Subject: Vacuum pump for our ovens and freeze dryers

Hello,

We build laboratory vacuum ovens, freeze dryers and small test chambers, and want one pump to supply with all of them. Please design an oil-sealed rotary vane vacuum pump, complete with its motor. We expect to take 2,400 a year.

It must move at least 25 m³/h on a 50 Hz supply and reach 0.01 mbar or lower with a closed inlet. Freeze dryers run for days on end and send a lot of water vapour. The operator must be able to set the pump by hand, while it runs, so that the water doesn't collect in the oil. If the power fails, no oil may be drawn back towards the chamber. We fit our own shut-off valve in the line to hold the chamber's vacuum.

The pump stands on the floor or on a cart, where we bolt it down with M8 screws to your hole pattern. The bay is 700 mm long and 220 mm wide, and the pump may be 300 mm high without its hoses. Filled, it may weigh 50 kg. We lift it with a small hoist from a single point, and it should hang about level.

It has to fit what we already have:
- vacuum line: KF 25 flange to ISO 2861, with the usual clamp
- exhaust hose: 14 mm bore, in a line that can back up to 0.3 bar
- mains: 230 V, 50 Hz, single phase, through a 10 A lead with an IEC C13 socket

Rooms are between 15 and 35 °C, and people work next to the pump, so keep it below 65 dB(A) at one metre. Users must be able to see the oil level, and to drain and refill the oil without tools.

Regards,
Purchasing, laboratory equipment

## Design

**How many stages, and how fast**

Going from 0.01 mbar to the atmosphere is a pressure ratio of 100,000. With one stage, all of that stands across a single sealing line, and the oil there has been lying in air. Two stages in series need only about 320 each, so I take two. It also lets me admit air against condensation into the second stage only, away from the inlet.

For the drive I compare a belt and a direct coupling. A belt puts the motor beside the pump or on top of it. Two bodies of about 170 and 187 mm don't fit side by side in 220 mm, and stacked they pass 300 mm. In line they fit. A two-pole motor would halve the rotor's length, but the vane tips would run at nearly 16 m/s instead of 7.8, with more heat and noise. I choose four poles, 1,440 rpm.

The first stage has a bore of 104 mm, a rotor of 87.92 mm set 8 mm off centre, and a length of 90 mm. With the vanes level, the trapped area is about 1,980 mm². Twice that times 90 mm is 0.356 L a turn, or 30.8 m³/h. That leaves a fifth for leakage and filling losses. The second stage has the same section but is only 26 mm long, a ratio of 3.5:1. During pump-down it can't swallow what the first delivers, so a flap between the stages vents the surplus.

Ideal gas work peaks near an inlet pressure of a third of a bar: 3.5 × 33,000 Pa × 0.00854 m³/s × 0.37 ≈ 365 W. With 0.3 bar in the exhaust line it rises to about 475 W. Oil drag, above all at a 15 °C start, comes on top. I buy a 1.1 kW flange motor with a C14 inlet. At 70% efficiency it draws about 7 A.

**Holding a gap of 0.04 mm**

The rotor nearly touches its bore at the top, and that line parts inlet from outlet. I set the gap at 0.04 mm and the end play at 0.06 mm. Iron plates and stators are stacked on the block's rear face, located by dowels and pulled together by four M8 tie bolts. The bolts have 18 mm of thread in the aluminium.

A single rotor for both stages would need a split middle plate, because an 88 mm rotor can't pass a 25 mm bearing. I split the rotor instead. The second has an 18 mm pilot in the end of the first, and a tongue that drives it. Now each plate stays whole and the stack builds from one side.

The shaft runs in plain bearings bored in the iron. One bar on the first rotor is 0.1 × 88 × 90 = 792 N. Half of that, plus about 115 N from the second rotor's pilot, on 25 × 19.5 mm is about 1 MPa, which suits hardened C45 on oiled grey iron.

The vanes are phenolic laminate, 30 mm high. At full reach 16 mm stands out and 14 mm stays in the slot. A spring behind each vane would have to work over 16 mm every turn. I let each spring, with a loose pin inside it, pass through the rotor and push two opposed vanes apart. Their spacing changes by only 1.3 mm, so the spring hardly works. The long vanes have 0.35 mm of end play for heat and water.

**Oil that stops when the pump stops**

Two small blades in the second rotor's tail pump about 2.3 L/min (135 mm² × 6 mm × 2 × 1,440). The oil lifts a sprung ball before it reaches the stages and the front and middle bearings: 2.3 N on a 4 mm seat is 1.8 bar. At rest, vacuum pulls with 1 bar, with 1.3 bar when the exhaust line backs up, and with 1.5 bar if the power fails while the exhaust hose is blocked, so the ball stays shut. On a 4.5 mm seat it would lift at 1.4 bar and let oil through in the last case. The 4 mm seat leaves 0.3 bar in hand there, so the spring's force has to be checked on delivery. Lip seals close the ways along the shaft. The alternative is a valve in the inlet. It would also hold the chamber's vacuum, but the customer's own valve does that.

Both outlet flaps are rubber and lie under oil: their seats are 7 mm below the lower level mark. A stainless baffle stands 9 mm above the upper mark, so most of the gas has to turn round its edges before it reaches the outlet.

A kinked or blocked exhaust hose would drive the oil box past its 0.5 bar and could burst it. I put a bought safety valve on the box's top, set at 0.4 bar so that it stays shut at the line's 0.3. At 0.5 bar it has to pass 35 m³/h, the pump's full flow with some ballast air. That takes about 62 mm² of opening, or 1.3 mm of lift on a 15 mm seat.

**Water vapour, heat and handling**

A hand knob lifts a threaded stem off its seat, 6 mm in six turns. Air then passes a check ball into the second stage after cut-off, and the vapour is expelled before it condenses. The stem's O-ring holds the setting.

A 150 mm fan on the motor's coupling hub draws air through vents in the adaptor plate and blows it along the oil box's fins. I estimate 13 L/s, still to be tested.

Two steel tubes under the block form the feet. An M10 thread in the block's top takes the hoist's eye bolt. It lies 57 mm behind the adaptor's joint face; I estimate the centre of mass at 56 mm dry and 59 mm filled.

**Making 2,400 a year**

- Block and oil box: A356, gravity die cast. They need draft, slides for the box's fins, and about 1 mm of stock on the machined faces, up to 3.5 mm where the block's draft adds to it.
- Adaptor: A380, pressure die cast, with thin even walls and cored holes.
- Plates, stators and oil pump housing: sand-cast iron, ground on the running faces. Dowel holes are held to the bearings within 0.02 mm, and to the stators' bores within 0.025 mm.
- Rotors: turned, slotted, journals hardened, ground. The vane slots run out at both ends so that a cutter can pass.
- Coupling hubs: sintered, with jaws and keyway along the pressing direction.
- Covers, baffle and flap stops: laser-cut sheet.
- Knob, plugs, nozzle and fan: moulded in glass-filled nylon.

Motor, safety valve, mist filter, shaft seals, O-rings, screws, dowels, balls, strainer and circlip are bought.

**Order of assembly**

The block lies on its front face. The front plate goes on with its seals and the first rotor, then vanes, first stator, middle plate, second rotor, vanes, second stator, end plate and oil pump housing. The tie bolts close the stack. Oil blades, relief valve, strainer and pump cover follow, then flaps and baffle, then the oil box. Skids and coupling come next. The adaptor is screwed to the motor from the pump side, and the motor unit then goes onto the block. Ballast valve, covers, inlet, plugs and safety valve finish it.

**Check against the brief**

- 25 m³/h: met on displacement, 30.8; pumping speed to be tested.
- 0.01 mbar: to be tested. I expect a few thousandths. The first stage gets bath oil that isn't degassed, which may cost about 0.001 mbar.
- Size: met. 620 mm long, 287 mm high over the safety valve, 190 mm wide over cowl and mains inlet, and about 199 mm with the motor's lead. A straight mains plug stands about 40 mm proud and would pass 220 mm if it entered from the side. So the inlet sits on the side of the motor's terminal box and faces the flange, and the plug lies along the terminal box.
- 50 kg: met, 44 kg plus about 1 kg of oil.
- Level lift: met on the estimated centre of mass; to be confirmed on the hoist.
- M8 bolting: met, four 9 mm holes. Under the oil box there is only room for a short hexagon screw and a flat spanner.
- KF 25, 14 mm hose and C13 lead: met, with a 40 mm flange recessed 26.2 mm wide, a 15 mm nozzle and a C14 inlet. Current is met at rated load; a cold start is to be tested.
- 0.3 bar in the exhaust: the box is rated at 0.5 bar. Its largest wall, taken as a plate held at its edges, sees 0.34 × 0.05 × 183² / 4² ≈ 36 MPa, against about 80 MPa at yield for A356 even as cast. A pressure test must confirm it. The safety valve's flow at 0.5 bar is to be tested with the outlet shut.
- Vapour, days of running at 35 °C, oil return and noise: to be tested.
- Oil level and change without tools: met, with a sight glass and hand-turned plugs, except for the 0.07 L that stays behind.

Weak spots that stay open:
- The location limits (0.01 + 0.0125 + 0.01 mm) and the bearing's 0.02 mm of float can together reach 0.053 mm and use up the top gap of 0.04 mm. The limits must be tightened or the gap widened before release, and each stack must be turned by hand after tightening.
- The box holds only about 1.0 to 1.2 L, so the oil ages sooner. The change interval has to be worked out from long runs with vapour and put to the buyer.
- About 0.07 L stays behind when draining, until the motor end is raised by 10 mm. On a bolted-down pump that takes a spanner, so the box's floor must fall towards the drain, or the buyer must be asked to allow the remainder.
- With the exhaust line blocked, the safety valve blows oily gas into the room until the pump is switched off, so the line must never be shut on purpose. People work beside it, so the valve needs a piped outlet, or a pressure switch that stops the motor; neither is drawn.
- Fine oil mist gets past the baffle. A mist filter with 14 mm hose ends is to be packed with each pump (it isn't in the model yet), to go in the exhaust line outside the bay. It may take at most 0.02 bar at full flow. The outlet nozzle's 10.5 mm bore takes about 0.04 bar itself (0.5 × 1.6 kg/m³ × 73² ≈ 4,300 Pa). With the line's 0.3 bar that makes 0.36, and the safety valve stays shut; to be tested.

design.py (build123d, millimetres) builds the pieces and their assembly, and ends with product, the parts list, where each made piece names the folder of its shop programs. Its other words: bodies: what moves as one, the first standing still; joins: how the copies of a body hold; joints: a tree, each at 0 in the pose drawn; flexible: thin and springy; stops: copies that meet at the end of a range; followers: pushed along until they touch; springs: their two ends; cables: drawn only; order: each copy with the way it comes from, and how far; show: about six seconds of the product at work; limbs: a latch, tab or flap that bends as part of its piece; yearly: how many are made in a year; spec: the ratings, loads, sizes and flows of such a product; tolerances: datums, sizes and fits that matter, by piece. Part 1 of 3:

FILE: design.py
"""Two-stage oil-sealed rotary vane vacuum pump, 30 m3/h.

The large pieces are drawn about the shaft: Z runs from the motor to the oil box, Y is up, +X is the inlet side.
"""
from collections import namedtuple
from math import cos, radians, sin, sqrt, tan

from build123d import *


CUT = Mode.SUBTRACT
ON, UNDER = (Align.CENTER, Align.CENTER, Align.MIN), (Align.CENTER, Align.CENTER, Align.MAX)
FRONT, BACK, UP, DOWN, LEFT, RIGHT = (0, 0, -1), (0, 0, 1), (0, 1, 0), (0, -1, 0), (-1, 0, 0), (1, 0, 0)
SIDES, DRILL_POINT, LEAD_SLOPE = (1, -1), 0.3, tan(radians(30))
EDGE_BREAK = 0.3  # on the open edges of block, oil box, side covers and skids; cut but not drawn
Hole = namedtuple("Hole", "name how places out d depth pitch through lead", defaults=(0, False, 0))
Vane = namedtuple("Vane", "height thickness length springs pocket_d pocket_depth")


def pairs(*places):
    """Each place and its mirror image across the pump's middle."""
    return [(s * x, *rest) for x, *rest in places for s in SIDES]


def level(z, places):
    return [(x, y, z) for x, y in places]


def ring(radius, count, start=0, centre=(0, 0)):
    turns = [radians(start + 360 * k / count) for k in range(count)]
    return [(centre[0] + radius * cos(a), centre[1] + radius * sin(a)) for a in turns]


def vane_root(vane, bore, offset):
    """How far from the shaft's axis a level vane begins."""
    return sqrt(((bore - vane.thickness) / 2) ** 2 - offset**2) + vane.thickness / 2 - vane.height


# Outside
AXIS_HEIGHT, HALF_WIDTH, BASE, TOP, CORNER_R = 110, 85, -90, 117, 11
SKID_W, SKID_H, SKID_WALL, SKID_L, SKID_MITRE, SKID_Z = 40, 20, 1.5, 370, 24, 10
SKID_X, SKID_SCREWS, FLOOR_HOLE = HALF_WIDTH - SKID_W / 2, (34, 68), SKID_L / 2 - 10
COVER_T, COVER_W, COVER_SCREWS, TOP_COVER_T = 1, 99, (-79, 99), 2
COVER_R, COVER_FLAT, TOP_COVER_W = CORNER_R - COVER_T, TOP - CORNER_R - BASE - 0.5, 147

# Ports: G3/4 pipe thread, sealed in a counterbore by an O-ring 26 x 2, which is stretched on the shank and comes out with it
PORT_D, PORT_PITCH, PORT_LEAD, PORT_SEAT_D, CORD, GLAND_DEPTH, PLUG_L, PLUG_D = 26.44, 1.814, 3, 32, 2, 1.6, 12, 38

# Pumping stages: 0.35 litre a turn in the first
BORE_D, OFFSET, HIGH_L, LOW_L, TOP_GAP, END_PLAY = 104, 8, 90, 26, 0.04, 0.06
ROTOR_D, BEARING_D, JOURNAL_D, SHAFT_D = BORE_D - 2 * OFFSET - 2 * TOP_GAP, 25, 24.96, 24
SLOT_W, SLOT_ROOT = 8, 13.5
VANE_PLAY = {HIGH_L: 0.35, LOW_L: 0.16}  # room for the laminate to grow with heat and water
VANES = {length: Vane(30, 7.9, length - VANE_PLAY[length], springs, 5, 12) for length, springs in ((HIGH_L, (-25, 25)), (LOW_L, (0,)))}
VANE_ROOT = vane_root(VANES[HIGH_L], BORE_D, OFFSET)
FRONT_L, MIDDLE_L, END_L, HOUSING_L, SPIGOT_D, SPIGOT_PLAY, SPIGOT_L, SPIGOT_LEAD = 14, 22, 18, 18, 60, 0.08, 24, 2
SEAL_D, INNER_SEAL_D, SEAL_L, SEAL_ROOM, FLOOD_R = 47, 35, 7, 4, 20.5
NOSE_L, DRIVE_L, KEY_W, KEY_H, KEY_L, KEY_FLOOR = 40, 32, 8, 7, 22, 8
PILOT_D, PILOT_L, TONGUE_D, TONGUE_L, SOCKET_W, SOCKET_L, ROTOR_GAP = 18, 12, 12.5, 7, 6, 17, 0.5
STACK_X, STACK_TOP, STACK_BOTTOM, STACK_SADDLE = 59, 76, -76, 65
STACK_OUTLINE = [(18, STACK_BOTTOM), (25, -70), (50, -70), (50, -47), (STACK_X, -25), (STACK_X, 7), (56, 17), (56, 47), (STACK_X, 56), (STACK_X, STACK_TOP), (39, STACK_TOP), (37, STACK_SADDLE)]
TIE_BOLTS, DOWELS, TAIL_DOWELS = pairs((49, 66), (40, -60)), [(10, -68), (-36, 54)], [(10, -68), (0, 53)]
DOWEL_D, DOWEL_SLIP, DOWEL_PROUD = 6, 6.02, 7  # each dowel is driven into the piece that has the bearing, and slips into its neighbours
INTAKE, INTAKE_D, TRANSFER, TRANSFER_D, CROSSING_Y, OUTFLOW_X = (38, 44), 20, (38, 47), 14, 52.5, -22
VALVE_SEAT_Y, VALVE_SEAT_W, EXHAUST_X, EXHAUST_D, FLAP_SCREW_X, FLAP_SCREW_Z = 62, 66, -20, 14, 13, 5.5
FLAP_T, FLAP_SET, SPACER_D, FLAP_W, FLAP_ROOT, FLAP_HEEL, FLAP_TONGUE, FLAP_LIFT, SHEET_T = 3, 2.5, 7, 24, 2, 19, 33, 10, 1.5
BAFFLE_W, BAFFLE_Z, POST_L = 118, (118, 291), 20
BAFFLE_Y = VALVE_SEAT_Y + FLAP_SET + SHEET_T + POST_L

# Oil pump, 2.3 litres a minute, and ball valves
OIL_BORE, OIL_OFFSET, OIL_DEPTH, TAIL_GAP, PUMP_COVER_T = 29.1, 2, 6, 0.1, 3.8
BLADE_SLOT, BLADE = 6, Vane(11, 5.92, OIL_DEPTH - 0.08, (0,), 3.5, 6)
BLADE_ROOT = vane_root(BLADE, OIL_BORE, OIL_OFFSET)
HOUSING_OUTLINE, HOUSING_SCREWS = [(18, STACK_BOTTOM), (40, -38), (40, 30), (8, 61)], pairs((31, 24), (23, -48))
(SUCTION, DELIVERY), OIL_PORTS, OIL_PORT_W = pairs((20, 14)), pairs((9.5, 5.5)), 14  # the blades seal over the half turn between the ports
STRAINER_AT, STRAINER_D, STRAINER_T, STRAINER_WINDOW, SCREEN_T, MESH_PITCH = (24, -26), 24, 0.5, 20, 0.5, 2.5
RELIEF, DISTRIBUTOR, BALLAST, FRONT_FEED_Z, MIDDLE_FEED_Z = (-27, -5), (-6, -68), (-45, 40), 5.5, 15
# One spring of 2.3 N on two sizes of seat: the distributor opens at 1.8 bar, which vacuum and a full oil box together can't reach, and the relief at 2.4
DISTRIBUTOR_SEAT, RELIEF_SEAT, CHECK_SEAT, BALL_D, BALL_DEPTH, BALL_LIFT = 4, 3.5, 4, 6, 10.8, 2
VALVE_COIL, VANE_COIL, WIRE, BLADE_COIL, BLADE_WIRE = 6, 4.6, 0.5, 3.2, 0.4
VALVE_SPRING_L = BALL_DEPTH - sqrt(BALL_D**2 - (VALVE_COIL - 2 * WIRE) ** 2) / 2
VANE_SPRING_L, BLADE_SPRING_L = 2 * (VANE_ROOT + VANES[HIGH_L].pocket_depth), 2 * (BLADE_ROOT + BLADE.pocket_depth)

# Motor flange: spigot 130 and four M10 on a circle of 165, IEC 60072 FT165; shaft 24 x 50
ADAPTOR_T, ADAPTOR_WALL, MOTOR_FACE, MOTOR_SPIGOT, MOTOR_LUG, MOTOR_SHAFT_L = 22, 4, -25, 130, 12, 50
MOTOR_SCREWS, MOTOR_SCREW_SEAT = ring(82.5, 4, 45), -16
CORNER_SCREWS, CORNER_SCREW_SEAT, ADAPTOR_DOWELS = [*pairs((72.5, -79)), (72.5, 104)], -13, [(26, 104), (-58, -83)]
ADAPTOR_SCREWS = [*CORNER_SCREWS, (-16, 104)]  # the fourth stands under the gable
VENT_R, VENT_SPAN, RIB_ANGLES, GABLE_FOOT, GABLE_TOP = (69, 79), 42, (-28, -14, 0, 14, 28), 40, 135
VENT_TURNS = (0, 90, 180, 270)
HUB_D, HUB_L, JAW_H, JAW_ROOT, LEG_W, HUB_GAP, SPIDER_T, SET_SCREW_Z = 55, 28, 14, 17, 9, 17, 14, 22
FAN_D, FAN_WALL, FAN_CUP, FAN_BLADE_H, FAN_BLADES, FAN_SCREWS, SHROUD_T, SHROUD_EYE = 150, 2.5, 18.5, 10, 9, ring(20, 3), 1, 104
FAN_R, FAN_ROOT_R, HUB_LEAD = FAN_WALL / 2, 0.6, 2  # the hub's chamfer clears the radius in the fan's cup

# Centre block, and the ballast valve in it
BLOCK_L, BLOCK_X, BLOCK_TOP, BLOCK_WALL, WAIST, BLOCK_DRAFT = 100, HALF_WIDTH - COVER_T, TOP - COVER_T, 14, 74, 1.5
INLET_AT, INLET_TAP, KNOB_AT = (INTAKE[0], BLOCK_TOP, 35), 19, (BALLAST[0], BLOCK_TOP, 46)
TOP_SCREWS, BOX_SCREWS = [(62, 12), (62, 70)], pairs((77, -79), (77, 103))
KNOB_SCREWS = [(KNOB_AT[0], KNOB_AT[2] + s * 13) for s in SIDES]  # hold the top cover where the stem opens against it; a spanner reaches them under the open knob
LIFT_AT = (0, BLOCK_TOP, 57)  # thread for a hoist's eye bolt, over the centre of mass
GROOVES, GROOVE_W = [((0, 0), 64), (INTAKE, 24), (BALLAST, 12)], 3
STEM_SEAT, STEM_SEAT_D, STEM_STOP, STEM_LIFT, STEM_PITCH, FILTER_AT = 38, 6.8, 14, 6, 1, (BALLAST[0], 83, 30)
KNOB_D, KNOB_H, KNOB_Y = 46, 21, BLOCK_TOP + TOP_COVER_T + 1

# Oil box
GASKET_T, GASKET_SET, BOX_L, BOX_X, BOX_FLOOR, BOX_ROOF, BOX_WALL, BOX_DRAFT, EAR_T = 2, 1.6, 203, 70, -82, 101, 4, 1, 16
BOX_RING_Y, BOX_RING_R, FLANGE_T = (BOX_FLOOR - BOX_WALL, BOX_ROOF + BOX_WALL), 12, 5
FIN_TOP, FIN_PITCH, FINS, FIN_END, LOW_FIN_END, TRAY_DEPTH = 89.5, 14.25, 12, 199, 157, 12
FILLER_AT, OUTLET_AT, DRAIN_AT = (40, TOP, 177), (-40, TOP, 177), (0, -65, BOX_L + 8)
SAFETY_AT, SAFETY_H = (0, TOP, 90), 60  # the valve that guards the box when its exhaust is blocked
TOP_PORTS = [FILLER_AT, OUTLET_AT, SAFETY_AT]
SIGHT_AT, GLASS_D, GLASS_T, WINDOW_D, BEZEL_T, OIL_MARKS = (0, 72, BOX_L + 8), 40, 4, 30, 3, (-3, 5)
BEZEL_D, BEZEL_R, GLASS_ROOM = 66, 27, GLASS_T + 2 * GASKET_SET
NOZZLE_H, NOZZLE_D, CAP_DEPTH = 38, 15, 18

# Stations along the shaft
Z_HIGH = BLOCK_L + FRONT_L
Z_MIDDLE = Z_HIGH + HIGH_L
Z_LOW = Z_MIDDLE + MIDDLE_L
Z_END = Z_LOW + LOW_L
Z_HOUSING = Z_END + END_L
Z_COVER = Z_HOUSING + HOUSING_L
Z_BOX = BLOCK_L
Z_JAWS = MOTOR_FACE + MOTOR_SHAFT_L
STAGES = ((HIGH_L, Z_HIGH + HIGH_L / 2), (LOW_L, Z_LOW + LOW_L / 2))
FLAP_SCREWS = [(FLAP_SCREW_X, z + s * FLAP_SCREW_Z) for _, z in STAGES for s in SIDES]


def drill(holes):
    """Cuts holes into the piece in work; a tap drill runs on three pitches, a reamer's drill 1 mm."""
    tools = []
    for h in holes:
        r, pilot, run_on = h.d / 2, (h.d - (h.pitch or 0.2)) / 2, h.depth + (3 * h.pitch or 1)
        end = [(0, -h.depth - DRILL_POINT * h.d * (h.how == "drill" and not h.through))]
        if h.how in ("tap", "ream") and not h.through:
            end = [(pilot, -h.depth), (pilot, -run_on), (0, -run_on - DRILL_POINT * 2 * pilot * (h.d <= 10))]
        mouth = [(r + LEAD_SLOPE * h.lead, 0), (r, -h.lead)] if h.lead else [(r, 0)]
        tool = Solid.revolve(half_section([(0, 0), *mouth, (r, -h.depth), *end]), 360, Axis.Z)
        tools += [Plane(p, z_dir=h.out).location * tool for p in h.places]
    add(tools, mode=CUT)


def core_pins(pins, stock):
    """Cuts the holes that pins in the die leave, with 3.5 degrees of draft."""
    add([Solid.make_cone(d / 2, d / 2 - 0.061 * depth, depth, Plane(Vector(p) + Vector(out) * stock, z_dir=-Vector(out))) for places, out, d, depth in pins for p in places], mode=CUT)


def channel(start, end, width, face, depth):
    """Cuts a round-ended slot into the end face at z = face."""
    a, b = Vector(start), Vector(end)
    with Locations(Plane((a + b) / 2 + (0, 0, face), b - a, BACK)):
        Box((b - a).length, width, 2 * depth, mode=CUT)
    with Locations(*level(face, (start, end))):
        Cylinder(width / 2, 2 * depth, mode=CUT)


def half_section(profile):
    """The half section of a round piece, from its (radius, height) corners."""
    return Face(Wire.make_polygon([(r, 0, z) for r, z in profile]))


def make_ring(outer, inner, height):
    with BuildPart() as part:
        Cylinder(outer / 2, height, align=ON)
        if inner:
            Cylinder(inner / 2, height, align=ON, mode=CUT)
    return part.part


def bent_strip(flat, leg, angle, radius, t, width, holes, hole_d):
    """Sheet that lies on z = 0 up to x = 0 and bends upward from there."""
    with BuildPart() as part:
        with BuildSketch() as blank:
            Rectangle(flat, width, align=(Align.MAX, Align.CENTER))
            fillet(blank.vertices().group_by(Axis.X)[0], 3)
            with Locations(*holes):
                Circle(hole_d / 2, mode=CUT)
        extrude(amount=t)
        revolve(part.faces().sort_by(Axis.X)[-1], Axis((0, 0, radius + t), DOWN), angle)
        if leg:
            with Locations(Pos(0, 0, radius + t) * Rot(0, -angle, 0) * Pos(leg / 2, 0, -radius - t)):
                Box(leg, width, t, align=ON)
    return part.part


# ---------------------------------------------------------------- frame and covers

SKID_HOLES = [
    Hole("Floor bolts", "drill", [(0, 0, s * FLOOR_HOLE) for s in SIDES], DOWN, 9, SKID_WALL, through=True),
    Hole("Block screws", "drill", [(0, 0, z - SKID_Z) for z in SKID_SCREWS], DOWN, 9, SKID_H, through=True),
    Hole("Way in for their heads", "drill", [(0, 0, z - SKID_Z) for z in SKID_SCREWS], DOWN, 16, SKID_WALL, through=True),
]


def make_skid():
    with BuildPart() as part:
        with BuildSketch(), Locations((0, SKID_H / 2)):
            RectangleRounded(SKID_W, SKID_H, 2)
            RectangleRounded(SKID_W - 2 * SKID_WALL, SKID_H - 2 * SKID_WALL, 2 - SKID_WALL, mode=CUT)
        extrude(amount=SKID_L / 2, both=True)
        with BuildSketch(Plane.ZY):
            Polygon((-SKID_L / 2, 0), (SKID_L / 2, 0), (SKID_L / 2 - SKID_MITRE, SKID_H), (SKID_MITRE - SKID_L / 2, SKID_H), align=None)
        extrude(amount=SKID_W, both=True, mode=Mode.INTERSECT)
        drill(SKID_HOLES)
    return part.part


def port_holes(name, places, out, depth, through=False):
    return [Hole(f"{name} seal seat", "mill", places, out, PORT_SEAT_D, GLAND_DEPTH), Hole(f"{name} lead-in", "mill", places, out, 27, PORT_LEAD),
            Hole(f"{name} G3/4", "tap", places, out, PORT_D, depth, PORT_PITCH, through)]


BLOCK_HOLES = [
    Hole("Register for the front plate", "bore", [(0, 0, BLOCK_L)], BACK, SPIGOT_D, BLOCK_WALL, through=True),
    Hole("Inlet passage", "drill", level(BLOCK_L, [INTAKE]), BACK, INTAKE_D, BLOCK_L - INLET_AT[2] + 1),
    Hole("Tie bolts", "tap", level(BLOCK_L, TIE_BOLTS), BACK, 8, 22.5, 1.25),
    Hole("Oil box screws", "tap", level(BLOCK_L, BOX_SCREWS), BACK, 6, 16, 1),
    Hole("Adaptor screws", "tap", level(SHROUD_T, ADAPTOR_SCREWS), FRONT, 8, 19, 1.25),
    Hole("Locating dowel", "ream", level(SHROUD_T, ADAPTOR_DOWELS[1:]), FRONT, DOWEL_SLIP, 12),
    Hole("Dowel against turning", "drill", level(SHROUD_T, ADAPTOR_DOWELS[:1]), FRONT, 6.3, 12),
    Hole("Filter seat", "flat", [FILTER_AT], FRONT, 10, 5),
    Hole("Ballast air way", "drill", [FILTER_AT], FRONT, 4, KNOB_AT[2] - FILTER_AT[2]),
    Hole("Inlet bore", "drill", [INLET_AT], UP, INTAKE_D, BLOCK_TOP - INTAKE[1] + 2),
    *port_holes("Inlet", [INLET_AT], UP, INLET_TAP),
    Hole("Ballast seat", "drill", [KNOB_AT], UP, STEM_SEAT_D, BLOCK_TOP - BALLAST[1]),
    Hole("Ballast chamber", "flat", [KNOB_AT], UP, 11, STEM_SEAT),
    Hole("Bore for the stem's seal", "mill", [KNOB_AT], UP, 14, STEM_STOP, lead=1.5),
    Hole("Stem thread", "tap", [KNOB_AT], UP, 12, 31, STEM_PITCH),
    Hole("Skid screws", "tap", pairs(*[(SKID_X, BASE, z) for z in SKID_SCREWS]), DOWN, 8, 16.5, 1.25),
    *[Hole("Side cover screws", "tap", [(s * BLOCK_X, y, BLOCK_L / 2) for y in COVER_SCREWS], (s, 0, 0), 5, 10.5, 0.8) for s in SIDES],
]
BLOCK_JIG = [Hole("Top cover screws", "tap", [(x, BLOCK_TOP, z) for x, z in TOP_SCREWS + KNOB_SCREWS], UP, 4, 9.5, 0.7), Hole("Lifting thread", "tap", [LIFT_AT], UP, 10, 26, 1.5, True),
             Hole("Ballast passage", "drill", level(BLOCK_L, [BALLAST]), BACK, 8, BLOCK_L - KNOB_AT[2] + 4)]


def box_ring_outline(grow=0):
    """The line of the O-ring round the oil box's mouth"""
    with BuildSketch() as outline, Locations((0, sum(BOX_RING_Y) / 2)):
        RectangleRounded(2 * (BOX_X + grow), BOX_RING_Y[1] - BOX_RING_Y[0] + 2 * grow, BOX_RING_R + grow)
    return outline.sketch


def block_casting(stock=1):
    """Back wall, top beam, floor and two feet; the sides stay open round the coupling"""
    wide, floor, beam, foot, inner = BLOCK_X + 3.5, BASE + 13, 90, -65, BLOCK_L - BLOCK_WALL
    with BuildPart() as part:
        with BuildSketch(Plane.XY.offset(BLOCK_L + stock)) as outline:
            with Locations((0, (BLOCK_TOP + BASE) / 2)):
                Rectangle(2 * wide, BLOCK_TOP - BASE + 7)
            chamfer(outline.vertices().group_by(Axis.Y)[-1], 17)
            with Locations(*pairs((WAIST + 15, (beam + foot) / 2))):
                RectangleRounded(30, beam - foot - 4, 4, mode=CUT)  # cooling air leaves here along the fins
        extrude(amount=-BLOCK_L - 2 * stock, taper=BLOCK_DRAFT)
        with BuildPart(mode=CUT) as room:
            with BuildSketch(Plane.XY.offset(-2 * stock)) as opening:
                Polygon((-110, beam + 2), (-110, foot - 2), (-54, foot - 2), (-54, floor - 2), (54, floor - 2), (54, foot - 2), (110, foot - 2), (110, beam + 2), align=None)
                fillet(opening.vertices(), 5)
            extrude(amount=inner + 2 * stock, taper=BLOCK_DRAFT)
            fillet(room.faces().sort_by(Axis.Z)[-1].edges(), 2.5)
        for (x, y), width, front in ((INTAKE, 34, INLET_AT[2] - 17), (BALLAST, 23, FILTER_AT[2])):  # webs that hold the passages
            with BuildSketch(Plane.XY.offset(inner + 1)):
                SlotCenterPoint((x, (y + beam + 6) / 2), (x, y), width)
            extrude(amount=front - inner - 1, taper=BLOCK_DRAFT)
        with BuildSketch(Plane.XY.offset(inner + 1)), Locations(*TIE_BOLTS):
            Circle(11)
        extrude(amount=-21, taper=5)
        with Locations((0, 0, inner - 1)):
            Cone(SPIGOT_D / 2 - 1.5, SPIGOT_D / 2 - 2.3, BLOCK_WALL + 2 + stock, align=ON, mode=CUT)
    return part.part


def make_block():
    with BuildPart() as part:
        add(block_casting())
        with Locations((0, (BLOCK_TOP + BASE) / 2, SHROUD_T)):
            Box(2 * BLOCK_X, BLOCK_TOP - BASE, BLOCK_L - SHROUD_T, align=ON, mode=Mode.INTERSECT)
        with BuildSketch(Plane.XY.offset(BLOCK_L)):
            add(box_ring_outline(GROOVE_W / 2))
            add(box_ring_outline(-GROOVE_W / 2), mode=CUT)
            for place, d in GROOVES:
                with Locations(place):
                    Circle(d / 2 + GROOVE_W)
                    Circle(d / 2, mode=CUT)
        extrude(amount=-GLAND_DEPTH, mode=CUT)
        drill(BLOCK_HOLES + BLOCK_JIG)
    return part.part


ADAPTOR_HOLES = [
    Hole("Motor register", "mill", [(0, 0, MOTOR_FACE)], FRONT, MOTOR_SPIGOT, 7, through=True),
    Hole("Corner screw heads", "flat", level(-ADAPTOR_T, ADAPTOR_SCREWS), FRONT, 15, ADAPTOR_T + CORNER_SCREW_SEAT),
    Hole("Corner screws", "drill", level(0, ADAPTOR_SCREWS), BACK, 9, -CORNER_SCREW_SEAT, through=True),
    Hole("Motor screws", "drill", level(MOTOR_SCREW_SEAT, MOTOR_SCREWS), BACK, 11, MOTOR_SCREW_SEAT - MOTOR_FACE, through=True),
    Hole("Dowels", "ream", level(0, ADAPTOR_DOWELS), BACK, DOWEL_D, 9),
    Hole("Pin hole", "drill", [(-73, 73, -ADAPTOR_T)], FRONT, 3, ADAPTOR_WALL, through=True),
]
ADAPTOR_FLOOR = ADAPTOR_WALL - ADAPTOR_T
ADAPTOR_PINS = [([(0, 0, ADAPTOR_FLOOR)], BACK, MOTOR_SPIGOT - 0.6, 8.5), (level(MOTOR_SCREW_SEAT, MOTOR_SCREWS), BACK, 10.6, 10.5),
                (level(0, ADAPTOR_SCREWS), BACK, 14.6, 7), (level(0, ADAPTOR_SCREWS), BACK, 8.6, 14), (level(0, ADAPTOR_DOWELS), BACK, 5.4, 17),
                (level(-ADAPTOR_T, ADAPTOR_SCREWS), FRONT, 14.6, ADAPTOR_T + CORNER_SCREW_SEAT + 0.2)]


def symmetric(right):
    return Face(Wire.make_polygon([*right, *[(-x, y) for x, y in right[::-1]]]))


def adaptor_outline(inset=0):
    with BuildSketch() as outline:
        add(symmetric([(HALF_WIDTH, BASE), (HALF_WIDTH, TOP), (GABLE_FOOT, TOP), (16, GABLE_TOP)]))
        fillet(outline.vertices(), CORNER_R)
        if inset:
            offset(amount=-inset)
    return outline.sketch


def adaptor_casting(stock=0.5):
    inside, face = ADAPTOR_FLOOR, MOTOR_FACE - stock
    with BuildPart() as part:
        extrude(adaptor_outline().moved(Pos(Z=stock)), -ADAPTOR_T - stock, taper=1.2)
        fillet(part.faces().sort_by(Axis.Z)[0].edges(), 1.5)
        with BuildPart(mode=CUT) as hollow:
            with BuildSketch(Plane.XY.offset(stock)) as room:
                add(adaptor_outline(3.2))
                with Locations((0, BLOCK_TOP - 3.5)):
                    Rectangle(200, 50, align=(Align.CENTER, Align.MIN), mode=CUT)  # a rib shuts the coupling's room off from the gable
                with Locations(*[(x + 10 * x / abs(x), y + 10 * y / abs(y)) for x, y in CORNER_SCREWS]):
                    RectangleRounded(41, 41, 9, mode=CUT)
                with Locations(Vector(ADAPTOR_SCREWS[-1]) + (0, 10)):
                    RectangleRounded(21, 41, 9, mode=CUT)
                fillet(room.vertices().filter_by(lambda v: 81 < abs(v.X) and v.Y < 100 or v.Y > TOP - 5 or 55 < abs(v.X) and v.Y < BASE + 4), 3)
                add(symmetric([(GABLE_FOOT - 4, BLOCK_TOP), (15, GABLE_TOP - 3.2)]))
                fillet(room.vertices().filter_by(lambda v: v.Y >= BLOCK_TOP), 2.5)
            extrude(amount=inside - stock, taper=2.5)
            fillet(hollow.faces().sort_by(Axis.Z)[0].edges(), 1)
        with BuildSketch(Plane.XY.offset(inside - 1)), Locations(*ADAPTOR_DOWELS):
            Circle(6)
        extrude(amount=stock + 1 - inside, taper=3)
        with BuildSketch(Plane.XY.offset(inside - 1)), Locations(*MOTOR_SCREWS):
            Circle(10)
        extrude(amount=MOTOR_SCREW_SEAT + 1 - inside, taper=8)
        with BuildSketch(Plane.XY.offset(-ADAPTOR_T)):
            Circle(VENT_R[0])
            with Locations(*MOTOR_SCREWS):
                Circle(11)
            with Locations(*[Rot(Z=a + b) * Pos(sum(VENT_R) / 2 + 0.5) for a in RIB_ANGLES for b in VENT_TURNS]):
                Rectangle(15, 4)
        extrude(amount=face + ADAPTOR_T, taper=6)
        with BuildSketch(Plane.XY.offset(face)):
            with Locations(*[Rot(Z=b + 5 - VENT_SPAN) for b in VENT_TURNS]):
                add(Face.revolve(Edge.make_line((VENT_R[0], 0), (VENT_R[1], 0)), 2 * VENT_SPAN - 10, Axis.Z))
            with Locations(*[Rot(Z=a + b) * Pos(sum(VENT_R) / 2) for a in RIB_ANGLES for b in VENT_TURNS]):
                Rectangle(15, 4, mode=CUT)
        extrude(amount=inside - face + 0.5, dir=BACK, taper=4, mode=CUT)
        core_pins(ADAPTOR_PINS, stock)
    return part.part


def make_adaptor():
    with BuildPart() as part:
        add(adaptor_casting())
        Box(400, 400, -MOTOR_FACE, align=UNDER, mode=Mode.INTERSECT)
        drill(ADAPTOR_HOLES)
    return part.part


def make_shroud():  # lies between adaptor and block, and leads the air from the vents to the fan's eye
    with BuildPart() as part:
        with BuildSketch():
            with Locations((0, (BLOCK_TOP + BASE) / 2)):
                RectangleRounded(2 * BLOCK_X - 1, BLOCK_TOP - BASE - 1, COVER_R)
            for places, d in (([(0, 0)], SHROUD_EYE), (ADAPTOR_SCREWS, 9), (ADAPTOR_DOWELS, 6.6)):
                with Locations(*places):
                    Circle(d / 2, mode=CUT)
        extrude(amount=SHROUD_T)
    return part.part


SIDE_COVER = dict(flat=COVER_FLAT, leg=0, angle=90, radius=COVER_R, t=COVER_T, width=COVER_W, holes=[(y - TOP + CORNER_R, 0) for y in COVER_SCREWS], hole_d=5.5)


def make_side_cover():
    return bent_strip(**SIDE_COVER)


def make_top_cover():
    with BuildPart() as part:
        with BuildSketch():
            with Locations((0, -BLOCK_L / 2)):
                RectangleRounded(TOP_COVER_W, COVER_W, 1)
            for (x, z), d in ((INLET_AT[::2], 41), (KNOB_AT[::2], 9), (LIFT_AT[::2], 11), *[(p, 4.5) for p in TOP_SCREWS + KNOB_SCREWS]):
                with Locations((x, -z)):
                    Circle(d / 2, mode=CUT)
        extrude(amount=TOP_COVER_T)
    return part.part


# ---------------------------------------------------------------- oil box

BEZEL_SCREWS = ring(BEZEL_R, 4, 45, SIGHT_AT)
BOX_HOLES = [
    Hole("Screws to the block", "drill", level(0, BOX_SCREWS), FRONT, 6.6, EAR_T, through=True),
    *port_holes("Filler, outlet and safety valve", TOP_PORTS, UP, 20, True),
    *port_holes("Drain", [DRAIN_AT], BACK, DRAIN_AT[2] - BOX_L + BOX_WALL, True),
    Hole("Seat of the sight glass", "mill", [SIGHT_AT], BACK, GLASS_D + 1, GLASS_ROOM),
    Hole("Bezel screws", "tap", level(SIGHT_AT[2], BEZEL_SCREWS), BACK, 4, 10.5, 0.7),
]
BOX_PINS = [(TOP_PORTS, UP, 22, 22), ([DRAIN_AT], BACK, 22, 15), ([SIGHT_AT], BACK, WINDOW_D + 1.5, 14)]
BOX_TOP = Plane((0, TOP, 0), RIGHT, (0, cos(radians(BOX_DRAFT)), sin(radians(BOX_DRAFT))))


def box_mouth():
    with BuildSketch() as mouth, Locations((0, (BOX_ROOF + BOX_FLOOR) / 2)):
        RectangleRounded(2 * (BOX_X - BOX_WALL), BOX_ROOF - BOX_FLOOR, 8)
    return mouth.sketch


def oil_room(stock):
    with BuildPart() as part:
        extrude(box_mouth().moved(Pos(Z=-stock)), BOX_L - BOX_WALL + stock, taper=BOX_DRAFT)
        fillet(part.faces().sort_by(Axis.Z)[-1].edges(), 2)
    return part.part


def fin(start, end):
    with BuildPart() as part:
        with BuildSketch(Plane.YZ.offset(BOX_X - BOX_WALL + 0.2)), Locations((0, (start + end) / 2)):
            Rectangle(5.4, end - start)  # tips 3.4 thick, so that they fill in the die
        extrude(amount=HALF_WIDTH - BOX_X + BOX_WALL - 0.2, taper=3)
        fillet(part.faces().sort_by(Axis.X)[-1].edges().filter_by(Axis.Z), 1.4)
    return part.part


def oil_box_casting(stock=1.1):
    low_fin = FIN_TOP - (FINS - 1) * FIN_PITCH
    with BuildPart() as part:
        with BuildSketch() as body:
            with Locations((0, (TOP + BOX_FLOOR - BOX_WALL) / 2)):
                Rectangle(2 * BOX_X, TOP - BOX_FLOOR + BOX_WALL)
            fillet(body.vertices().group_by(Axis.Y)[0], 12)
        extrude(amount=BOX_L, taper=BOX_DRAFT)
        fillet(part.faces().sort_by(Axis.Z)[-1].edges() + part.faces().sort_by(Axis.Y)[-1].edges().filter_by(lambda e: e.length > 150), 2)
        with BuildSketch(Plane.XY.offset(-stock)) as flange:  # with an ear at each corner
            add(symmetric([(BOX_X - 12, BASE + 0.5), (HALF_WIDTH, BASE + 1.5), (HALF_WIDTH, low_fin), (WAIST, low_fin + 1), (WAIST, FIN_TOP - 1), (HALF_WIDTH, FIN_TOP), (HALF_WIDTH, TOP)]))
            fillet(flange.vertices().group_by(Axis.Y)[-1], CORNER_R)
        extrude(amount=FLANGE_T + stock)
        with BuildSketch(Plane.XY.offset(FLANGE_T)):
            add(flange.sketch_local)
            Rectangle(2 * BOX_X - 6, 300, mode=CUT)
            with Locations((0, (FIN_TOP + low_fin) / 2)):
                Rectangle(300, FIN_TOP - low_fin - 2, mode=CUT)
        extrude(amount=EAR_T - FLANGE_T, taper=2)
        with BuildPart(mode=CUT) as tray:
            with BuildSketch(BOX_TOP.offset(1)) as rim:
                Polygon((BOX_X - 4.5, -FLANGE_T), (4.5 - BOX_X, -FLANGE_T), (8 - BOX_X, 4.5 - BOX_L), (BOX_X - 8, 4.5 - BOX_L), align=None)
                fillet(rim.vertices(), 5)
            extrude(amount=-TRAY_DEPTH - 1, taper=5)
            fillet(tray.faces().sort_by(Axis.Y)[0].edges(), 2)
        with Locations(*[Plane((x, y + stock, z), z_dir=UP) for x, y, z in TOP_PORTS]):
            Cone(24.5, 22, 18.5, align=UNDER)
        with Locations((*DRAIN_AT[:2], 0)):
            Cone(22.5, 18.5, DRAIN_AT[2] + stock, align=ON)  # the drain lies level with the floor, and its boss runs on as a keel
        with BuildSketch(Plane.XY.offset(BOX_L - 1)):
            with Locations(SIGHT_AT[:2]):
                Circle(GLASS_D / 2 + 5)
            with Locations(*BEZEL_SCREWS):
                Circle(5.5)
        extrude(amount=SIGHT_AT[2] - BOX_L + 1 + stock, taper=3)
        add(oil_room(stock), mode=CUT)
        with Locations(*level(BOX_L - 1, BEZEL_SCREWS)):
            Cone(4.5, 5.2, 9, align=UNDER)
        core_pins(BOX_PINS, stock)
        fins = [fin(EAR_T - 8, FIN_END), *[fin(EAR_T + 1, FIN_END)] * (FINS - 2), fin(EAR_T - 8, LOW_FIN_END)]
        add([Pos(Y=FIN_TOP - k * FIN_PITCH) * Rot(Z=turn) * one for k, one in enumerate(fins) for turn in (0, 180)])
        roots = part.edges().filter_by(lambda e: e.length > 120 and BOX_X - 3 < abs(e.center().X) < BOX_X and low_fin + 4 < e.center().Y < FIN_TOP - 4)
        fillet(roots, 1.5)
    return part.part


def make_oil_box():
    with BuildPart() as part:
        add(oil_box_casting())
        with Locations(Plane((0, 0, 0), z_dir=FRONT), Plane((0, TOP, BOX_L / 2), z_dir=UP), Plane((0, 0, DRAIN_AT[2]))):
            Box(300, 300, 2, align=ON, mode=CUT)
        drill(BOX_HOLES)
    return part.part


def make_box_ring():
    path = box_ring_outline().wire()
    with BuildPart() as part:
        with BuildSketch(Plane(path @ 0, z_dir=path % 0)):
            Circle(CORD / 2)
        sweep(path=path)
    return part.part


def make_sight_glass():
    return make_ring(GLASS_D, 0, GLASS_T)


def make_glass_gasket():
    return make_ring(GLASS_D, WINDOW_D, GASKET_T)


TICK_X = (WINDOW_D / 2 + 1, WINDOW_D / 2 + 7)


def make_bezel():
    with BuildPart() as part:
        with BuildSketch():
            Circle(BEZEL_D / 2)
            Circle(WINDOW_D / 2, mode=CUT)
            with Locations(*ring(BEZEL_R, 4, 45)):
                Circle(2.25, mode=CUT)
        extrude(amount=BEZEL_T)
        with Locations(*pairs(*[(sum(TICK_X) / 2, y, BEZEL_T) for y in OIL_MARKS])):
            Box(TICK_X[1] - TICK_X[0], 0.2, 0.3, align=UNDER, mode=CUT)  # lowest and highest oil level
    return part.part


def level_edges(part, z, kind=GeomType.CIRCLE):
    return part.edges().filter_by(Plane.XY).filter_by(kind).filter_by_position(Axis.Z, z - 0.01, z + 0.01)


def make_plug():
    with BuildPart() as part:
        revolve(half_section([(0, 0), (9.7, 0), (10.2, -PLUG_L), (PORT_D / 2 - 1, -PLUG_L), (PORT_D / 2, 1 - PLUG_L), (PORT_D / 2, 0), (PLUG_D / 2, 0), (PLUG_D / 2 - 0.1, 2.5), (PLUG_D / 2 - 2.5, 3.8), (0, 3.8)]), Axis.Z)
        with BuildSketch(Plane.XY.offset(3.8)):
            Rectangle(30, 4)
        extrude(amount=8.5, taper=2)
        fillet(part.edges().filter_by(Axis.Y).group_by(Axis.Z)[-1], 3)
        fillet(level_edges(part, 3.8, GeomType.LINE) + level_edges(part, 0).sort_by(SortBy.RADIUS)[:1], 0.8)
    return part.part


def grip(diameter, height, rib_w):
    """A round grip with six flat ribs."""
    with BuildPart() as part:
        Cone(diameter / 2, diameter / 2 - height / 50, height, align=ON)
        chamfer(part.edges().sort_by(Axis.Z)[-1], 1)
        with BuildSketch():
            with PolarLocations(diameter / 2, 6):
                Rectangle(6, rib_w)
            Circle(diameter / 2 + 1, mode=Mode.INTERSECT)
        extrude(amount=height - 1.2, taper=1.2)
    return part.part


def make_nozzle():
    r = NOZZLE_D / 2
    with BuildPart() as part:
        add(grip(PLUG_D, 13, 8))
        with Locations((0, 0, 3)):
            Cone(15.8, 16.1, 10, align=ON, mode=CUT)
        revolve(half_section([(0, -PLUG_L), (PORT_D / 2 - 1, -PLUG_L), (PORT_D / 2, 1 - PLUG_L), (PORT_D / 2, 3), (r + 0.45, 3), (r, NOZZLE_H - 1), (r - 0.7, NOZZLE_H), (0, NOZZLE_H)]), Axis.Z)
        revolve(half_section([(0, -PLUG_L), (10.2, -PLUG_L), (9.8, -1), (r - 1.75, 0), (r - 2.25, NOZZLE_H), (0, NOZZLE_H)]), Axis.Z, mode=CUT)
        fillet(level_edges(part, 3), 1)
    return part.part


def make_cap():
    r = NOZZLE_D / 2
    with BuildPart() as part:
        Cone(r + 1.6, r + 1.3, CAP_DEPTH + 3, align=ON)
        fillet(part.edges().sort_by(Axis.Z)[-1], 5)
        with BuildPart(mode=CUT) as hollow:
            Cone(r + 0.35, r + 0.1, CAP_DEPTH + 1.7, align=ON)
            fillet(hollow.edges().sort_by(Axis.Z)[-1], 3.7)
        revolve(half_section([(r + 0.5, 0.3), (r + 0.15, 1.2), (r + 0.15, 2.2), (r + 0.5, 3.1)]), Axis.Z)  # bead that grips the nozzle, and lets go under 0.5 bar
    return part.part


# ---------------------------------------------------------------- inlet and gas ballast

# KF 25, ISO 2861: flange 40, edge 3, back 15 degrees, recess 26.2 x 2.5
INLET_H, INLET_SHOULDER, INLET_FLATS, SCREEN_Z, NECK_R, CLIP_GROOVE = 18, 8, 36, 8, 14, (25.2, 1.3)
INLET_THREAD, RELIEF_R = (-14, -4.65), 11.9
INLET_OUTSIDE = [(RELIEF_R, INLET_THREAD[0]), (PORT_D / 2, INLET_THREAD[0] + 1.3), (PORT_D / 2, INLET_THREAD[1]), (RELIEF_R, INLET_THREAD[1]), (RELIEF_R, -1.5), (PORT_D / 2, -1.5),
                 (PORT_D / 2, 0), (PLUG_D / 2, 0), (PLUG_D / 2, INLET_SHOULDER), (NECK_R, INLET_SHOULDER), (NECK_R, INLET_H - 4.6), (20, INLET_H - 3), (20, INLET_H)]
INLET_INSIDE = [(13.1, INLET_H), (13.1, INLET_H - 2.5), (12, INLET_H - 2.5), (12, SCREEN_Z), (INTAKE_D / 2, SCREEN_Z), (INTAKE_D / 2, INLET_THREAD[0])]


def make_inlet():
    with BuildPart() as part:
        revolve(half_section(INLET_OUTSIDE + INLET_INSIDE), Axis.Z)
        with Locations((0, 0, SCREEN_Z + SCREEN_T)):
            Cylinder(CLIP_GROOVE[0] / 2, CLIP_GROOVE[1], align=ON, mode=CUT)
        with Locations(*pairs((INLET_FLATS / 2 + 5, 0, 0))):
            Box(10, 30, INLET_SHOULDER, align=ON, mode=CUT)
    return part.part


def make_inlet_cap():
    with BuildPart() as part:
        revolve(half_section([(0, 0), (20, 0), (20, -3), (19.9, -3.4), (20.4, -5), (21, -5), (21, 1), (0, 1)]), Axis.Z)
    return part.part


def mesh(radius):
    places = [((i + j / 2) * MESH_PITCH, j * MESH_PITCH * sin(radians(60))) for i in range(-6, 7) for j in range(-6, 7)]
    return [(x, y) for x, y in places if x * x + y * y <= radius**2]


def make_screen():
    with BuildPart() as part:
        with BuildSketch():
            Circle(11.85)
            with Locations(*mesh(9.2)):
                Circle((MESH_PITCH - SCREEN_T) / 2, mode=CUT)
        extrude(amount=SCREEN_T)
    return part.part


# The stem hangs from the block's top: knurled end, collar with O-ring, thread M12 x 1, and a shoulder that shuts on an O-ring as the collar lands
STEM_TOP, STEM_KNURL, STEM_GROOVE, STEM_THREAD = 19, 7.5, (-11.3, -8.65, 5.3), (-29, -16.65)
STEM = [(2.5, -STEM_SEAT - 1), (3, -STEM_SEAT - 0.5), (3, GLAND_DEPTH - STEM_SEAT), (5.2, GLAND_DEPTH - STEM_SEAT), (5.2, STEM_THREAD[0]), (6, STEM_THREAD[0] + 0.8), (6, STEM_THREAD[1]), (5.2, STEM_THREAD[1]), (5.2, -STEM_STOP),
        (6.9, -STEM_STOP), (6.9, STEM_GROOVE[0]), (STEM_GROOVE[2], STEM_GROOVE[0]), (STEM_GROOVE[2], STEM_GROOVE[1]), (6.9, STEM_GROOVE[1]), (6.9, -STEM_LIFT), (4, -STEM_LIFT), (4, STEM_TOP - 0.8), (3.5, STEM_TOP)]


def make_stem():
    with BuildPart() as part:
        revolve(half_section([(0, STEM[0][1]), *STEM, (0, STEM_TOP)]), Axis.Z)
    return part.part


def make_knob():
    socket = BLOCK_TOP + STEM_TOP - KNOB_Y
    with BuildPart() as part:
        add(grip(KNOB_D, KNOB_H, 11))
        Cone(KNOB_D / 2 - 2.5, KNOB_D / 2 - 3, KNOB_H - 3, align=ON, mode=CUT)
        with Locations((0, 0, socket - STEM_KNURL)):
            Cone(6.2, 6.4, KNOB_H - 3 - socket + STEM_KNURL, align=ON)
        Cylinder(3.96, socket, align=ON, mode=CUT)
        with Locations((0, 0, socket)):
            Cone(3.2, 3, KNOB_H - 3 - socket, align=ON, mode=CUT)
        fillet(level_edges(part, KNOB_H - 3), 0.8)
    return part.part


def make_filter():
    return make_ring(10.4, 0, 5)


# ---------------------------------------------------------------- pump cartridge

def stack_casting(length, stock=0):
    """The outline that stators and plates share, drafted from a parting at half their length."""
    with BuildPart() as part:
        with BuildSketch(Plane.XY.offset(length / 2)) as outline:
            add(symmetric(STACK_OUTLINE))
            fillet(outline.vertices().filter_by(lambda v: abs(v.X) > 45), 9)
            fillet(outline.vertices().filter_by(lambda v: abs(v.X) < 45), 4)
        extrude(amount=length / 2 + stock, both=True, taper=1)
    return part.part


def tie_holes(length):
    return Hole("Tie bolts", "drill", level(length, TIE_BOLTS), BACK, 9, length, through=True)


def ball_valve(name, place, seat, face, length):
    mouth, out = level(face, [place]), BACK if face else FRONT
    return [Hole(f"{name} seat", "drill", mouth, out, seat, length, through=True), Hole(f"{name} pocket", "flat", mouth, out, 7.5, BALL_DEPTH + sqrt(BALL_D**2 - seat**2) / 2)]


def bearing_feed(z):
    """From the gallery up to the bearing's unloaded side; its mouth is plugged."""
    mouth = [(DISTRIBUTOR[0], STACK_BOTTOM, z)]
    return [Hole("Oil way to the bearing", "drill", mouth, DOWN, 5, -STACK_BOTTOM - 9), Hole("Its plug", "tap", mouth, DOWN, 6, 7, 1)]


def stator_dowels(length):
    ends = ((level(0, DOWELS), FRONT), (level(length, DOWELS if length == HIGH_L else TAIL_DOWELS), BACK))
    return [Hole("Dowels", "ream", places, out, DOWEL_SLIP, DOWEL_PROUD + 1.5) for places, out in ends]


def stator_holes(length):
    first = [Hole("Ballast passage", "drill", level(length, [BALLAST]), BACK, 8, length, through=True),
             *[Hole("Oil gallery, half way", "drill", level(z, [DISTRIBUTOR]), out, 5, length / 2 + 1) for z, out in ((0, FRONT), (length, BACK))]]
    second = [Hole("Oil gallery", "drill", level(length, [DISTRIBUTOR]), BACK, 4, length, through=True)]
    return [tie_holes(length), *(first if length == HIGH_L else second),
            Hole("Exhaust port", "flat", [(EXHAUST_X, VALVE_SEAT_Y, length / 2)], UP, EXHAUST_D, 30),
            Hole("Flap screws", "tap", [(FLAP_SCREW_X, VALVE_SEAT_Y, length / 2 + s * FLAP_SCREW_Z) for s in SIDES], UP, 4, 11, 0.7)]


# Slots in the end faces: name, from, to, width, face, depth
CHANNELS = {
    HIGH_L: [("Inlet port", INTAKE, (INTAKE[0], 8), INTAKE_D, 0, 30), ("Outlet to the second stage", (OUTFLOW_X, CROSSING_Y), (OUTFLOW_X, 34), 10, HIGH_L, 14)],
    LOW_L: [("Inlet port", TRANSFER, (TRANSFER[0], 12), TRANSFER_D, 0, 12), ("Ballast jet", BALLAST, (BALLAST[0], 14), 3, 0, 1.5), ("Oil jet", DISTRIBUTOR, (-13, -57), 1.5, LOW_L, 0.3)],
    "middle": [("Crossing between the stages", (OUTFLOW_X, CROSSING_Y), (TRANSFER[0], CROSSING_Y), 10, 0, 14)],
    "housing": [("Suction port", OIL_PORTS[0], SUCTION, OIL_PORT_W, HOUSING_L, 4), ("Delivery port", OIL_PORTS[1], DELIVERY, OIL_PORT_W, HOUSING_L, 4),
                ("From the strainer", STRAINER_AT, (STRAINER_AT[0], 10), 10, HOUSING_L, 4),
                ("To the relief valve", DELIVERY, RELIEF, 6, 0, 3), ("To the distributor", RELIEF, DISTRIBUTOR, 6, 0, 3), ("From the tail seal to the bath", (10, 12), (34, 44), 3, 0, 1.5)],
}


def make_stator(length):
    with BuildPart() as part:
        add(stack_casting(length))
        with Locations((0, VALVE_SEAT_Y + 5, 0)):
            Box(VALVE_SEAT_W, 10, length, align=ON, mode=CUT)
        with Locations((0, -OFFSET, 0)):
            Cylinder(BORE_D / 2, length, align=ON, mode=CUT)
        drill(stator_holes(length))
        drill(stator_dowels(length))
        for _, *slot in CHANNELS[length]:
            channel(*slot)
    return part.part


def make_high_stator():
    return make_stator(HIGH_L)


def make_low_stator():
    return make_stator(LOW_L)


# Two lip seals face each other across a room that the bath floods; the inner one keeps the bath from the bearing and the first stage
SEAL_FLOOR = SEAL_L + SEAL_ROOM - SPIGOT_L
FRONT_HOLES = [
    tie_holes(FRONT_L),
    Hole("Inlet passage", "drill", level(FRONT_L, [INTAKE]), BACK, INTAKE_D, FRONT_L, through=True),
    Hole("Ballast passage", "drill", level(FRONT_L, [BALLAST]), BACK, 8, FRONT_L, through=True),
    Hole("Oil gallery", "drill", level(FRONT_L, [DISTRIBUTOR]), BACK, 4, FRONT_L - FRONT_FEED_Z),
    Hole("Dowels", "ream", level(0, DOWELS), FRONT, DOWEL_D, FRONT_L, through=True),
    Hole("Seat of the outer seal", "bore", [(0, 0, -SPIGOT_L)], FRONT, SEAL_D, SEAL_L, lead=1),
    Hole("Oil room between the seals", "mill", [(0, 0, SEAL_L - SPIGOT_L)], FRONT, SEAL_D - 2, SEAL_ROOM),
    Hole("Seat of the inner seal", "bore", [(0, 0, SEAL_FLOOR)], FRONT, INNER_SEAL_D, SEAL_L, lead=1),
    Hole("Plain bearing", "bore", [(0, 0, SEAL_FLOOR + SEAL_L)], FRONT, BEARING_D, FRONT_L - SEAL_FLOOR - SEAL_L, through=True),
    Hole("Feed and vent of the oil room", "drill", level(SEAL_FLOOR, [(FLOOD_R, 0), (0, FLOOD_R)]), FRONT, 3, FRONT_L / 2 - SEAL_FLOOR),
]
FRONT_JIG = [Hole("Feed from the bath", "drill", [(STACK_X, 0, FRONT_L / 2)], RIGHT, 5, STACK_X - FLOOD_R + 1),
             Hole("Vent to the bath", "drill", [(0, STACK_SADDLE, FRONT_L / 2)], UP, 5, STACK_SADDLE - FLOOD_R + 1), *bearing_feed(FRONT_FEED_Z)]
MIDDLE_HOLES = [
    tie_holes(MIDDLE_L),
    Hole("Dowels", "ream", level(MIDDLE_L, DOWELS), BACK, DOWEL_D, MIDDLE_L, through=True),
    Hole("Plain bearing", "bore", [(0, 0, MIDDLE_L)], BACK, BEARING_D, MIDDLE_L, through=True),
    Hole("Transfer passage", "drill", level(MIDDLE_L, [TRANSFER]), BACK, TRANSFER_D, MIDDLE_L, through=True),
    Hole("Oil gallery", "drill", level(MIDDLE_L, [DISTRIBUTOR]), BACK, 4, MIDDLE_L, through=True),
    *ball_valve("Ballast check", BALLAST, CHECK_SEAT, MIDDLE_L, MIDDLE_L),
]
TAIL_SEAT = SEAL_L + 0.5
END_HOLES = [
    tie_holes(END_L),
    Hole("Dowels", "ream", level(END_L, TAIL_DOWELS), BACK, DOWEL_SLIP, END_L, through=True),
    Hole("Seat of the seal that keeps the oil pump from the second stage", "bore", [(0, 0, END_L)], BACK, INNER_SEAL_D, TAIL_SEAT, lead=1),
    Hole("Room for the rotor's tail", "mill", [(0, 0, END_L - TAIL_SEAT)], BACK, BEARING_D + 1, END_L - TAIL_SEAT, through=True),
    Hole("Oil pump screws", "tap", level(END_L, HOUSING_SCREWS), BACK, 5, 10, 0.8),
    *ball_valve("Distributor", DISTRIBUTOR, DISTRIBUTOR_SEAT, 0, END_L),
]

HOUSING_HOLES = [  # chamber, tail bearing and dowel holes are cut in one set-up
    Hole("Screws and delivery", "drill", level(0, [*HOUSING_SCREWS, DELIVERY]), FRONT, 5.5, HOUSING_L, through=True),
    Hole("Dowels", "ream", level(HOUSING_L, TAIL_DOWELS), BACK, DOWEL_D, HOUSING_L, through=True),
    Hole("Pump chamber", "bore", [(0, -OIL_OFFSET, HOUSING_L)], BACK, OIL_BORE, OIL_DEPTH),
    Hole("Plain bearing", "bore", [(0, 0, HOUSING_L)], BACK, BEARING_D, HOUSING_L, through=True),
    Hole("Seat of the strainer", "mill", level(HOUSING_L, [STRAINER_AT]), BACK, STRAINER_D + 0.3, STRAINER_T),
    Hole("Room behind the strainer", "mill", level(HOUSING_L, [STRAINER_AT]), BACK, STRAINER_WINDOW - 0.5, 4),
    *ball_valve("Relief", RELIEF, RELIEF_SEAT, HOUSING_L, HOUSING_L),
]


def make_front_plate():
    r = (SPIGOT_D - SPIGOT_PLAY) / 2
    with BuildPart() as part:
        add(stack_casting(FRONT_L))
        revolve(half_section([(0, 0), (r, 0), (r, SPIGOT_LEAD - SPIGOT_L), (r - LEAD_SLOPE * SPIGOT_LEAD, -SPIGOT_L), (0, -SPIGOT_L)]), Axis.Z)
        drill(FRONT_HOLES)
        drill(FRONT_JIG)
    return part.part


def make_middle_plate():
    with BuildPart() as part:
        add(stack_casting(MIDDLE_L))
        drill(MIDDLE_HOLES)
        drill(bearing_feed(MIDDLE_FEED_Z))
        channel(*CHANNELS["middle"][0][1:])
    return part.part


def make_end_plate():
    with BuildPart() as part:
        add(stack_casting(END_L))
        drill(END_HOLES)
    return part.part


def housing_outline():
    with BuildSketch() as outline:
        add(symmetric(HOUSING_OUTLINE))
        fillet(outline.vertices(), 8)
    return outline.sketch


def housing_casting(stock=0):
    with BuildPart() as part:
        extrude(housing_outline().moved(Pos(Z=HOUSING_L / 2)), HOUSING_L / 2 + stock, both=True, taper=1.5)
    return part.part


def make_oil_pump_housing():
    with BuildPart() as part:
        add(housing_casting())
        drill(HOUSING_HOLES)
        for _, *slot in CHANNELS["housing"]:
            channel(*slot)
    return part.part


def make_oil_pump_cover():
    with BuildPart() as part:
        with BuildSketch():
            add(housing_outline())
            for places, d in (([STRAINER_AT], STRAINER_WINDOW), (HOUSING_SCREWS, 5.5), ([RELIEF], 4)):
                with Locations(*places):
                    Circle(d / 2, mode=CUT)
        extrude(amount=PUMP_COVER_T)
    return part.part


def rotor_end(face, way, steps, edge=0.8):
    """From the rotor's rim down its face and out along the (diameter, length) steps, with a grinding relief and chamfers."""
    r = steps[0][0] / 2
    corners = [(ROTOR_D / 2, 0), (r - 0.5, 0), (r - 0.5, 2), (r, 2)]
    for (d, length), (next_d, _) in zip(steps, steps[1:]):
        corners += [(d / 2, length - 1.5), (next_d / 2, length)]  # leads in
    d, length = steps[-1]
    return [(x, face + way * z) for x, z in corners + [(d / 2, length - edge), (d / 2 - edge, length)]]


# The first rotor's rear journal fills the middle bearing; inside it a bore carries the second rotor's pilot, and a slot drives its tongue
REAR_L, TAIL_L, TONGUE_T = MIDDLE_L - ROTOR_GAP, END_L + HOUSING_L + END_PLAY / 2 - TAIL_GAP, SOCKET_W - 0.2
ROTORS = {
    HIGH_L: (rotor_end(0, -1, [(JOURNAL_D, NOSE_L + 2), (SHAFT_D - 0.02, NOSE_L + DRIVE_L)]), rotor_end(HIGH_L - END_PLAY, 1, [(JOURNAL_D, REAR_L)])),
    LOW_L: (rotor_end(0, -1, [(PILOT_D - 0.01, PILOT_L), (TONGUE_D, PILOT_L + TONGUE_L)]), rotor_end(LOW_L - END_PLAY, 1, [(JOURNAL_D, TAIL_L)], 0.3)),
}
KEY_Z, REAR_END = HUB_L / 2 - NOSE_L - DRIVE_L, HIGH_L - END_PLAY + REAR_L
BLADE_FLOOR = LOW_L + END_L + HOUSING_L - OIL_DEPTH - 0.1
PILOT_HOLE = Hole("Bore for the pilot", "bore", [(0, 0, REAR_END)], BACK, PILOT_D, PILOT_L)
SOCKET = (*pairs(((SOCKET_L - SOCKET_W) / 2, 0)), SOCKET_W, REAR_END, PILOT_L + TONGUE_L)


def spring_holes(length):
    return [Hole("Spring holes", "drill", [(SLOT_ROOT, 0, (length - END_PLAY) / 2 + z) for z in VANES[length].springs], RIGHT, 5.5, 2 * SLOT_ROOT, through=True)]


def rotor(length):
    front, back = ROTORS[length]
    with BuildPart() as part:
        revolve(half_section([(0, front[-1][1]), *front[::-1], *back, (0, back[-1][1])]), Axis.Z)
        with Locations(*pairs((SLOT_ROOT + 20, 0, 0))):
            Box(40, SLOT_W, length, align=ON, mode=CUT)
        drill(spring_holes(length))
    return part.part


def make_high_rotor():
    with BuildPart() as part:
        add(rotor(HIGH_L))
        drill([PILOT_HOLE])
        channel(*SOCKET)
        with BuildSketch(Plane.XZ.offset(KEY_FLOOR)), Locations((0, KEY_Z)):
            SlotOverall(KEY_L, KEY_W, 90)  # keyway, DIN 6885
        extrude(amount=KEY_H, mode=CUT)
    return part.part


def make_low_rotor():
    with BuildPart() as part:
        add(rotor(LOW_L))
        with Locations(*[(0, s * (TONGUE_T / 2 + 5), -PILOT_L) for s in SIDES]):
            Box(30, 10, 10, align=UNDER, mode=CUT)
        with Locations((0, 0, BLADE_FLOOR)):
            Box(30, BLADE_SLOT, 10, align=ON, mode=CUT)
    return part.part
